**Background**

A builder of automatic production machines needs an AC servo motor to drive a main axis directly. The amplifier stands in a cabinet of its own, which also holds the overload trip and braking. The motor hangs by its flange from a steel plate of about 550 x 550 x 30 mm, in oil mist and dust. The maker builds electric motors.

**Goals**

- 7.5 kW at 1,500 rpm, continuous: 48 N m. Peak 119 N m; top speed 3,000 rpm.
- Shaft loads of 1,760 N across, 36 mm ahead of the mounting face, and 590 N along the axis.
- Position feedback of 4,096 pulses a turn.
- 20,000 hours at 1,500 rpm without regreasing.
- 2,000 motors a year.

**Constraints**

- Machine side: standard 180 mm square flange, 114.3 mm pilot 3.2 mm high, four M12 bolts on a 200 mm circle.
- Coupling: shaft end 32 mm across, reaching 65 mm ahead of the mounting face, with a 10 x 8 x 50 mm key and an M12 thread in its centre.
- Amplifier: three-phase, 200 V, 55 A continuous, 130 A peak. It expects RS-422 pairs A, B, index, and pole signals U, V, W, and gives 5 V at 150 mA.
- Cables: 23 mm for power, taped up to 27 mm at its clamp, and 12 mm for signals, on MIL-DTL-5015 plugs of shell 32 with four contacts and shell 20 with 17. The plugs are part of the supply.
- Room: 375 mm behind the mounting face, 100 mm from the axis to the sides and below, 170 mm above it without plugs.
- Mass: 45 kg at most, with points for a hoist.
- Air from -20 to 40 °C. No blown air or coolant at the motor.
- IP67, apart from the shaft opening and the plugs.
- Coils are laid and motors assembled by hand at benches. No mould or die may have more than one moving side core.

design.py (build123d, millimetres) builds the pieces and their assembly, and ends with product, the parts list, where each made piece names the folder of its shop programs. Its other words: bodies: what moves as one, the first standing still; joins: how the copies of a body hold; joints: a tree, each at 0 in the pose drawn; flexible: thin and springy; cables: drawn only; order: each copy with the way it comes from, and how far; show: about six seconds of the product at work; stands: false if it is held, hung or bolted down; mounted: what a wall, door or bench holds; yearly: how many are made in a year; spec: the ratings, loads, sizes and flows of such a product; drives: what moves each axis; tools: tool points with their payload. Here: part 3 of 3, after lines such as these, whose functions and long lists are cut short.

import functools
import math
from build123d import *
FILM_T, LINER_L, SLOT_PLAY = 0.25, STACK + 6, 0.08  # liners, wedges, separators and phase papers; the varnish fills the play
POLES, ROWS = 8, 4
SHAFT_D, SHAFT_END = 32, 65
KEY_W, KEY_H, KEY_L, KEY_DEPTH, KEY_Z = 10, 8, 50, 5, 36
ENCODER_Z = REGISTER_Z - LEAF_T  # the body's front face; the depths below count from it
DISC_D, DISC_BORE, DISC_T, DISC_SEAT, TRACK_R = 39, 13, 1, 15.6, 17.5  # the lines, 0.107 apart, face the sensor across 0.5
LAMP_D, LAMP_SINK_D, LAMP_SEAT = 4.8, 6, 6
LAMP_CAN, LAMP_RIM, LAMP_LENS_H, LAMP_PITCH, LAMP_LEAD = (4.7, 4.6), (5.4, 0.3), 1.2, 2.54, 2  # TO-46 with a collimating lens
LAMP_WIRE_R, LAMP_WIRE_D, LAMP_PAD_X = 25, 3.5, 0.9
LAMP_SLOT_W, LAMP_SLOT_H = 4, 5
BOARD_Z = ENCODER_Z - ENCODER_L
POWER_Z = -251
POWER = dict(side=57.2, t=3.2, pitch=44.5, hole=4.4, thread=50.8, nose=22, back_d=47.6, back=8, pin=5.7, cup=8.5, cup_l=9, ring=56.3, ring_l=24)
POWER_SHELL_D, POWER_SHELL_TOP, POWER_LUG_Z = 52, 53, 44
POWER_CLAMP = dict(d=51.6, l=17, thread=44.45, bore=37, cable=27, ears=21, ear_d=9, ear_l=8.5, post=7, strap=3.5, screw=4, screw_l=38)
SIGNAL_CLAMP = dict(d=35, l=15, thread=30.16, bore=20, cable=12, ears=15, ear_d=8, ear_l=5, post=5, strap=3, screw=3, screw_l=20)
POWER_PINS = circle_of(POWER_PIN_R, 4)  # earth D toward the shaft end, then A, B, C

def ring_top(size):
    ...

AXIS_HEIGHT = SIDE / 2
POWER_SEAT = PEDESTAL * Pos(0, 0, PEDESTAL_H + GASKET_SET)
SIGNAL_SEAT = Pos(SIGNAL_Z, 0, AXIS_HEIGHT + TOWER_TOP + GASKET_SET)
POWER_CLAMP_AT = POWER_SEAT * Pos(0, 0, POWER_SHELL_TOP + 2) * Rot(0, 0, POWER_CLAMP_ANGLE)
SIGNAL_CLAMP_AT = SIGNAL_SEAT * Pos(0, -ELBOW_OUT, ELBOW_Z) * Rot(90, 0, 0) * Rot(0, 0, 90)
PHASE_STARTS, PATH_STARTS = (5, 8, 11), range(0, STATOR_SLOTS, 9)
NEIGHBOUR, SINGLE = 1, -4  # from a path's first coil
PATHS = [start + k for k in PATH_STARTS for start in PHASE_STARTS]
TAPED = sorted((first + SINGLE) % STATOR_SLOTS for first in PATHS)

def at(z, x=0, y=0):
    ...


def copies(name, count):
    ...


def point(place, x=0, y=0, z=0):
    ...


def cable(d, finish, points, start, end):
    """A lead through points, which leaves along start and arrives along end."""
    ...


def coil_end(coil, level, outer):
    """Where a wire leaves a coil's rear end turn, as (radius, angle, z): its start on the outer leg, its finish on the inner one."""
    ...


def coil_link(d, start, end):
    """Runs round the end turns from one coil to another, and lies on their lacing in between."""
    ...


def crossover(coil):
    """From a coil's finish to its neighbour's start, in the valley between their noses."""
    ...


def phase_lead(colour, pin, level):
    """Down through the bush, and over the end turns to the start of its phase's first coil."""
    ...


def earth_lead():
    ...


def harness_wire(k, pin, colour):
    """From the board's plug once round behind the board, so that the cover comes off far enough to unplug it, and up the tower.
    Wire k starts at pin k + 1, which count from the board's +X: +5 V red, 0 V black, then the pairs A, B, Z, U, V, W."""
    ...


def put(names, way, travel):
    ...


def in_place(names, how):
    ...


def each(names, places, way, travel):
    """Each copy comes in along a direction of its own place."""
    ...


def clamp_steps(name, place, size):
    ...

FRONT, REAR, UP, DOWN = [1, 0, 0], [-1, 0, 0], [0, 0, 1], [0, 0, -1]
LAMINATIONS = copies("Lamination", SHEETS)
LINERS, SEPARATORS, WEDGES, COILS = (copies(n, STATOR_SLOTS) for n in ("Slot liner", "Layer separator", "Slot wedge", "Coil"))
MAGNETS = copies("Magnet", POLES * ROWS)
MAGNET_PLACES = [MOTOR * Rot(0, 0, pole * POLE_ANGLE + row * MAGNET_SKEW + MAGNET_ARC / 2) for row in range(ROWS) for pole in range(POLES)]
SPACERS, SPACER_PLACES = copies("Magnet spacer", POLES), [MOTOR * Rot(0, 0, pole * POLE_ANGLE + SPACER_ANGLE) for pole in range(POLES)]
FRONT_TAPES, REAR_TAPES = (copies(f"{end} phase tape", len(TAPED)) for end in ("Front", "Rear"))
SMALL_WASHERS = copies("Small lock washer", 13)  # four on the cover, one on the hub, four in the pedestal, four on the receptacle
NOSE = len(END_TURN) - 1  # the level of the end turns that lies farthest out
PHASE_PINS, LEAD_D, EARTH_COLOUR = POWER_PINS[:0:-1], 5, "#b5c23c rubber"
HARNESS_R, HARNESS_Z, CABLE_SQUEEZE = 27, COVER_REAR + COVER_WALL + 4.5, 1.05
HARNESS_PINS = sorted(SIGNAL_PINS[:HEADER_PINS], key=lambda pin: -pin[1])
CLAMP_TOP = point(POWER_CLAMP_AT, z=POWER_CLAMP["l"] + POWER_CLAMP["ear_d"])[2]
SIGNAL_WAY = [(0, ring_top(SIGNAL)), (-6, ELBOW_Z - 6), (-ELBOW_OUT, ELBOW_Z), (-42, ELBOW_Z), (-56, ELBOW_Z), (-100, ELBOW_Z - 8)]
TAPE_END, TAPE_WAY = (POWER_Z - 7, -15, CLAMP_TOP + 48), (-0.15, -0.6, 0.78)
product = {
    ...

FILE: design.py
    # Rails, both from the amplifier in its own cabinet, which also holds the fuses, the overload trip, the stop circuit and the dynamic brake:
    #   three-phase 200 V, 55 A, 130 A peak: power cable, pins A, B, C, three 8 mm2 silicone leads, the winding (star, four paths); pin D, earth lead, pedestal and frame
    #   5 V, 150 mA: encoder cable, 17-pin receptacle, harness of 14 PTFE wires, encoder board; the board's sensor regulates the lamp through two wires
    #   and sends A, B, Z, U, V, W back as RS-422 pairs over the same harness
    "cables": [
        *[phase_lead(colour, pin, level) for level, (colour, pin) in enumerate(zip(("red rubber", "white rubber", "blue rubber"), PHASE_PINS))],
        earth_lead(),
        # each phase, on a level of its own, goes on to the starts of its other three paths
        *[coil_link(3.4, coil_end(start + a, level, True), coil_end(start + b, level, True))
          for level, start in enumerate(PHASE_STARTS) for a, b in zip(PATH_STARTS, PATH_STARTS[1:])],
        # in a path: the first coil's finish to its neighbour's start, and that one's finish to the single coil's finish
        *[crossover(first) for first in PATHS],
        *[coil_link(2.2, coil_end(first + NEIGHBOUR, n % 2, False), coil_end(first + SINGLE, n % 2, False)) for n, first in enumerate(PATHS)],
        # the single coils' starts are the star point
        *[coil_link(3, coil_end(a, NOSE, True), coil_end(b, NOSE, True)) for a, b in zip(TAPED, TAPED[1:])],
        *[harness_wire(k, pin, colour)
          for k, (pin, colour) in enumerate(zip(HARNESS_PINS, ["red rubber", "black rubber", *["blue rubber", "white rubber", "yellow rubber", "white rubber"] * 3]))],
        *[cable(0.7, colour, [point(at(ENCODER_Z), side * LAMP_PITCH / 2, -TRACK_R, LAMP_RIM[1] + LAMP_LEAD - LAMP_SEAT), point(at(ENCODER_Z), side * LAMP_PAD_X, -(TRACK_R + LAMP_WIRE_R) / 2, -1),
                              point(at(ENCODER_Z), side * LAMP_PAD_X, -LAMP_WIRE_R, -LAMP_SLOT_H), point(at(BOARD_Z), side * LAMP_PAD_X, -LAMP_WIRE_R)], FRONT, REAR)
          for side, colour in ((-1, "red rubber"), (1, "black rubber"))],  # red is the lamp's anode, on the driven pad
        *[cable(8, "#2a6fc0 rubber" if pin in PHASE_PINS else EARTH_COLOUR, [point(POWER_SEAT, *pin, ring_top(POWER) + 4), point(POWER_SEAT, 0.85 * pin[0], 0.85 * pin[1], POWER_SHELL_TOP + POWER_CLAMP["l"])], UP, UP)
          for pin in POWER_PINS],
        cable(CABLE_SQUEEZE * POWER_CLAMP["cable"], "#333436 rubber", [[POWER_Z, 0, CLAMP_TOP - 11], TAPE_END], UP, TAPE_WAY),  # the taped end, which the saddles squeeze
        cable(23, "#b9bab6 rubber", [TAPE_END, (POWER_Z - 9, -41, CLAMP_TOP + 69)], TAPE_WAY, (0.05, -0.87, 0.49)),
        cable(4, EARTH_COLOUR, [(POWER_Z - 15, -8, CLAMP_TOP + 50), (POWER_Z - 23, -22, CLAMP_TOP + 63), (POWER_Z - 21, -35, CLAMP_TOP + 67)], (-0.5, -0.6, 0.6), (0.4, -0.9, 0.1)),
        cable(CABLE_SQUEEZE * SIGNAL_CLAMP["cable"], "black rubber", [point(SIGNAL_SEAT, 0, y, z) for y, z in SIGNAL_WAY], UP, [0, -0.94, -0.34]),
    ],
    "order": [
        {"group": "stator", "steps": [
            {"put": [LAMINATIONS[0]]}, *[put(sheet, REAR, 2) for sheet in LAMINATIONS[1:]],
            # the coils are wound on a former and laid in through the slots' mouths; separators, papers and wedges go in with them, layer by layer
            put(LINERS, REAR, LINER_L), put(SEPARATORS, REAR, LINER_L), put(WEDGES, REAR, LINER_L), put("Phase paper-1", FRONT, 10), put("Phase paper-2", REAR, 10),
            *[in_place(coil, "wound") for coil in COILS], in_place([*FRONT_TAPES, *REAR_TAPES], "wound"), in_place(copies("Lacing", 2), "tied")]},
        {"group": "flange", "steps": [
            {"put": ["Front liner-1"]}, put("Flange-1", FRONT, 30), in_place("Frame O-ring-1", "opened")]},
        {"group": "rotor", "steps": [
            {"put": ["Shaft-1"]}, put("Rotor core-1", REAR, 235),
            # pole by pole, a spacer and then four blank magnets against its steps; once banded, the rotor is magnetised in an 8-pole fixture, north and south in turn
            *[step for pole in range(POLES) for step in (*each([SPACERS[pole - 1]], [SPACER_PLACES[pole - 1]], (1, 0, 0), 10),
                                                         *each(MAGNETS[pole::POLES], MAGNET_PLACES[pole::POLES], (1, 0, 0), 10))],
            in_place("Rotor band-1", "wound"),
            put("Balance weight-1", FRONT, 10), put("Balance weight-2", REAR, 10),
            put(["Rear bearing inner-1", "Rear bearing outer-1"], REAR, 50), put("Bearing retainer-1", FRONT, 125),
            put(["Front bearing inner-1", "Front bearing outer-1"], FRONT, 120), put("Shaft circlip-1", FRONT, 95),
            put("@flange", FRONT, 120), put(copies("Retainer screw seal", 4), FRONT, 20), put(copies("Retainer screw", 4), FRONT, 50)]},
        {"group": "bracket", "steps": [
            {"put": ["Rear liner-1"]}, put("Rear bracket-1", REAR, 30), put("Wave washer-1", FRONT, 30),
            in_place(["Frame O-ring-2", "Cover O-ring-1"], "opened")]},
        {"group": "spindle", "steps": [
            {"put": ["Encoder hub-1"]}, put(["Encoder bearing inner-2", "Encoder bearing outer-2"], FRONT, 18)]},
        {"group": "encoder", "steps": [
            {"put": ["Encoder body-1"]}, put("Encoder wave washer-1", REAR, 14), put("@spindle", REAR, 25),
            put(["Encoder bearing inner-1", "Encoder bearing outer-1"], FRONT, 12), put("Hub circlip-1", FRONT, 6), put("Infrared lamp-1", FRONT, 16), put("Code disc-1", REAR, 14),
            put("Encoder board-1", REAR, 12), put("Harness plug-1", REAR, 8), put(copies("Board screw", 4), REAR, 10),
            put("Leaf spring-1", FRONT, 8), put(copies("Leaf screw", 2), FRONT, 10)]},
        {"group": "cover", "steps": [
            {"put": ["Encoder cover-1"]}, put("Signal gasket-1", UP, 10), put("Signal receptacle-1", UP, 20),
            put(copies("Receptacle screw seal", 4), UP, 22), put(copies("Receptacle screw", 4), UP, 25)]},
        # the frame is warmed to 120 C and its beds are filled with epoxy; the stator drops in to the shoulder, and both are cured upright
        {"put": ["Frame-1"]}, put("@stator", REAR, 245), put("Dowel-1", FRONT, 12), put("Dowel-2", REAR, 12), put(copies("Pedestal dowel", 2), UP, 10),
        # the rotor goes in on a slide, held by the centres in both ends of its shaft, so that the magnets can't pull it onto the teeth
        put("@rotor", FRONT, 300), put(copies("Lock washer", 8)[:4], FRONT, 20), put(copies("Frame screw", 8)[:4], FRONT, 40), put("Shaft seal-1", FRONT, 80),
        put("@bracket", REAR, 50), put(copies("Lock washer", 8)[4:], REAR, 10), put(copies("Frame screw", 8)[4:], REAR, 30),
        put("Pedestal O-ring-1", UP, 10), put("Pedestal-1", UP, 20), put(SMALL_WASHERS[5:9], UP, 35), put(copies("Pedestal screw", 4), UP, 45),
        put("Lead bush-1", UP, 45), put("Earth lug-1", UP, 35), put("Earth washer-1", UP, 35), put("Earth screw-1", UP, 45),
        put("Power gasket-1", UP, 10), put("Power receptacle-1", UP, 25), put(SMALL_WASHERS[9:], UP, 25), put(copies("Power receptacle screw", 4), UP, 30),
        # direct current holds the rotor on a pole; the hub is turned by its flats until U switches, and held there while its screw is tightened
        put("@encoder", REAR, 20), put(copies("Leaf screw", 4)[2:], REAR, 30), put(SMALL_WASHERS[4], REAR, 20), put("Hub screw-1", REAR, 30),
        put("@cover", REAR, 45), put(SMALL_WASHERS[:4], REAR, 45), put(copies("Cover screw", 4), REAR, 50),
        put(copies("Eyebolt washer", 2), UP, 10), put(copies("Eyebolt", 2), UP, 20), put(["Warning label-1", "Nameplate-1"], UP, 10),
        put("Nameplate film-1", UP, 10), put("Key-1", DOWN, 10),
        put("Signal plug-1", UP, 20), *clamp_steps("Signal", SIGNAL_CLAMP_AT, SIGNAL_CLAMP),
        put("Power plug-1", UP, 20), *clamp_steps("Power", POWER_CLAMP_AT, POWER_CLAMP),
    ],
    "show": [{"move": {"shaft": 90}, "seconds": 0.7}, {"move": {"shaft": 180}, "seconds": 0.7}, {"move": {"shaft": 270}, "seconds": 0.7},
             {"move": {"shaft": 1080}, "seconds": 2, "steady": True}, {"move": {"shaft": 0}, "seconds": 2}],
    "stands": False, "mounted": ["Flange-1"],
    "spec": {
        "grams": 40000, "volts": 200, "watts": 7500, "ip": 67,  # watts at the shaft; the IP number is the housing's, without the shaft opening and these plugs
        "mates": [["Flange-1", "PCD 200"]],
        "loads": [{"on": "Shaft-1", "newtons": 1760, "way": DOWN, "at": [KEY_Z, 0, AXIS_HEIGHT]},
                  {"on": "Shaft-1", "newtons": 590, "way": REAR, "at": [SHAFT_END, 0, AXIS_HEIGHT]},
                  {"joint": "shaft", "newton_metres": 119}],
    },
}
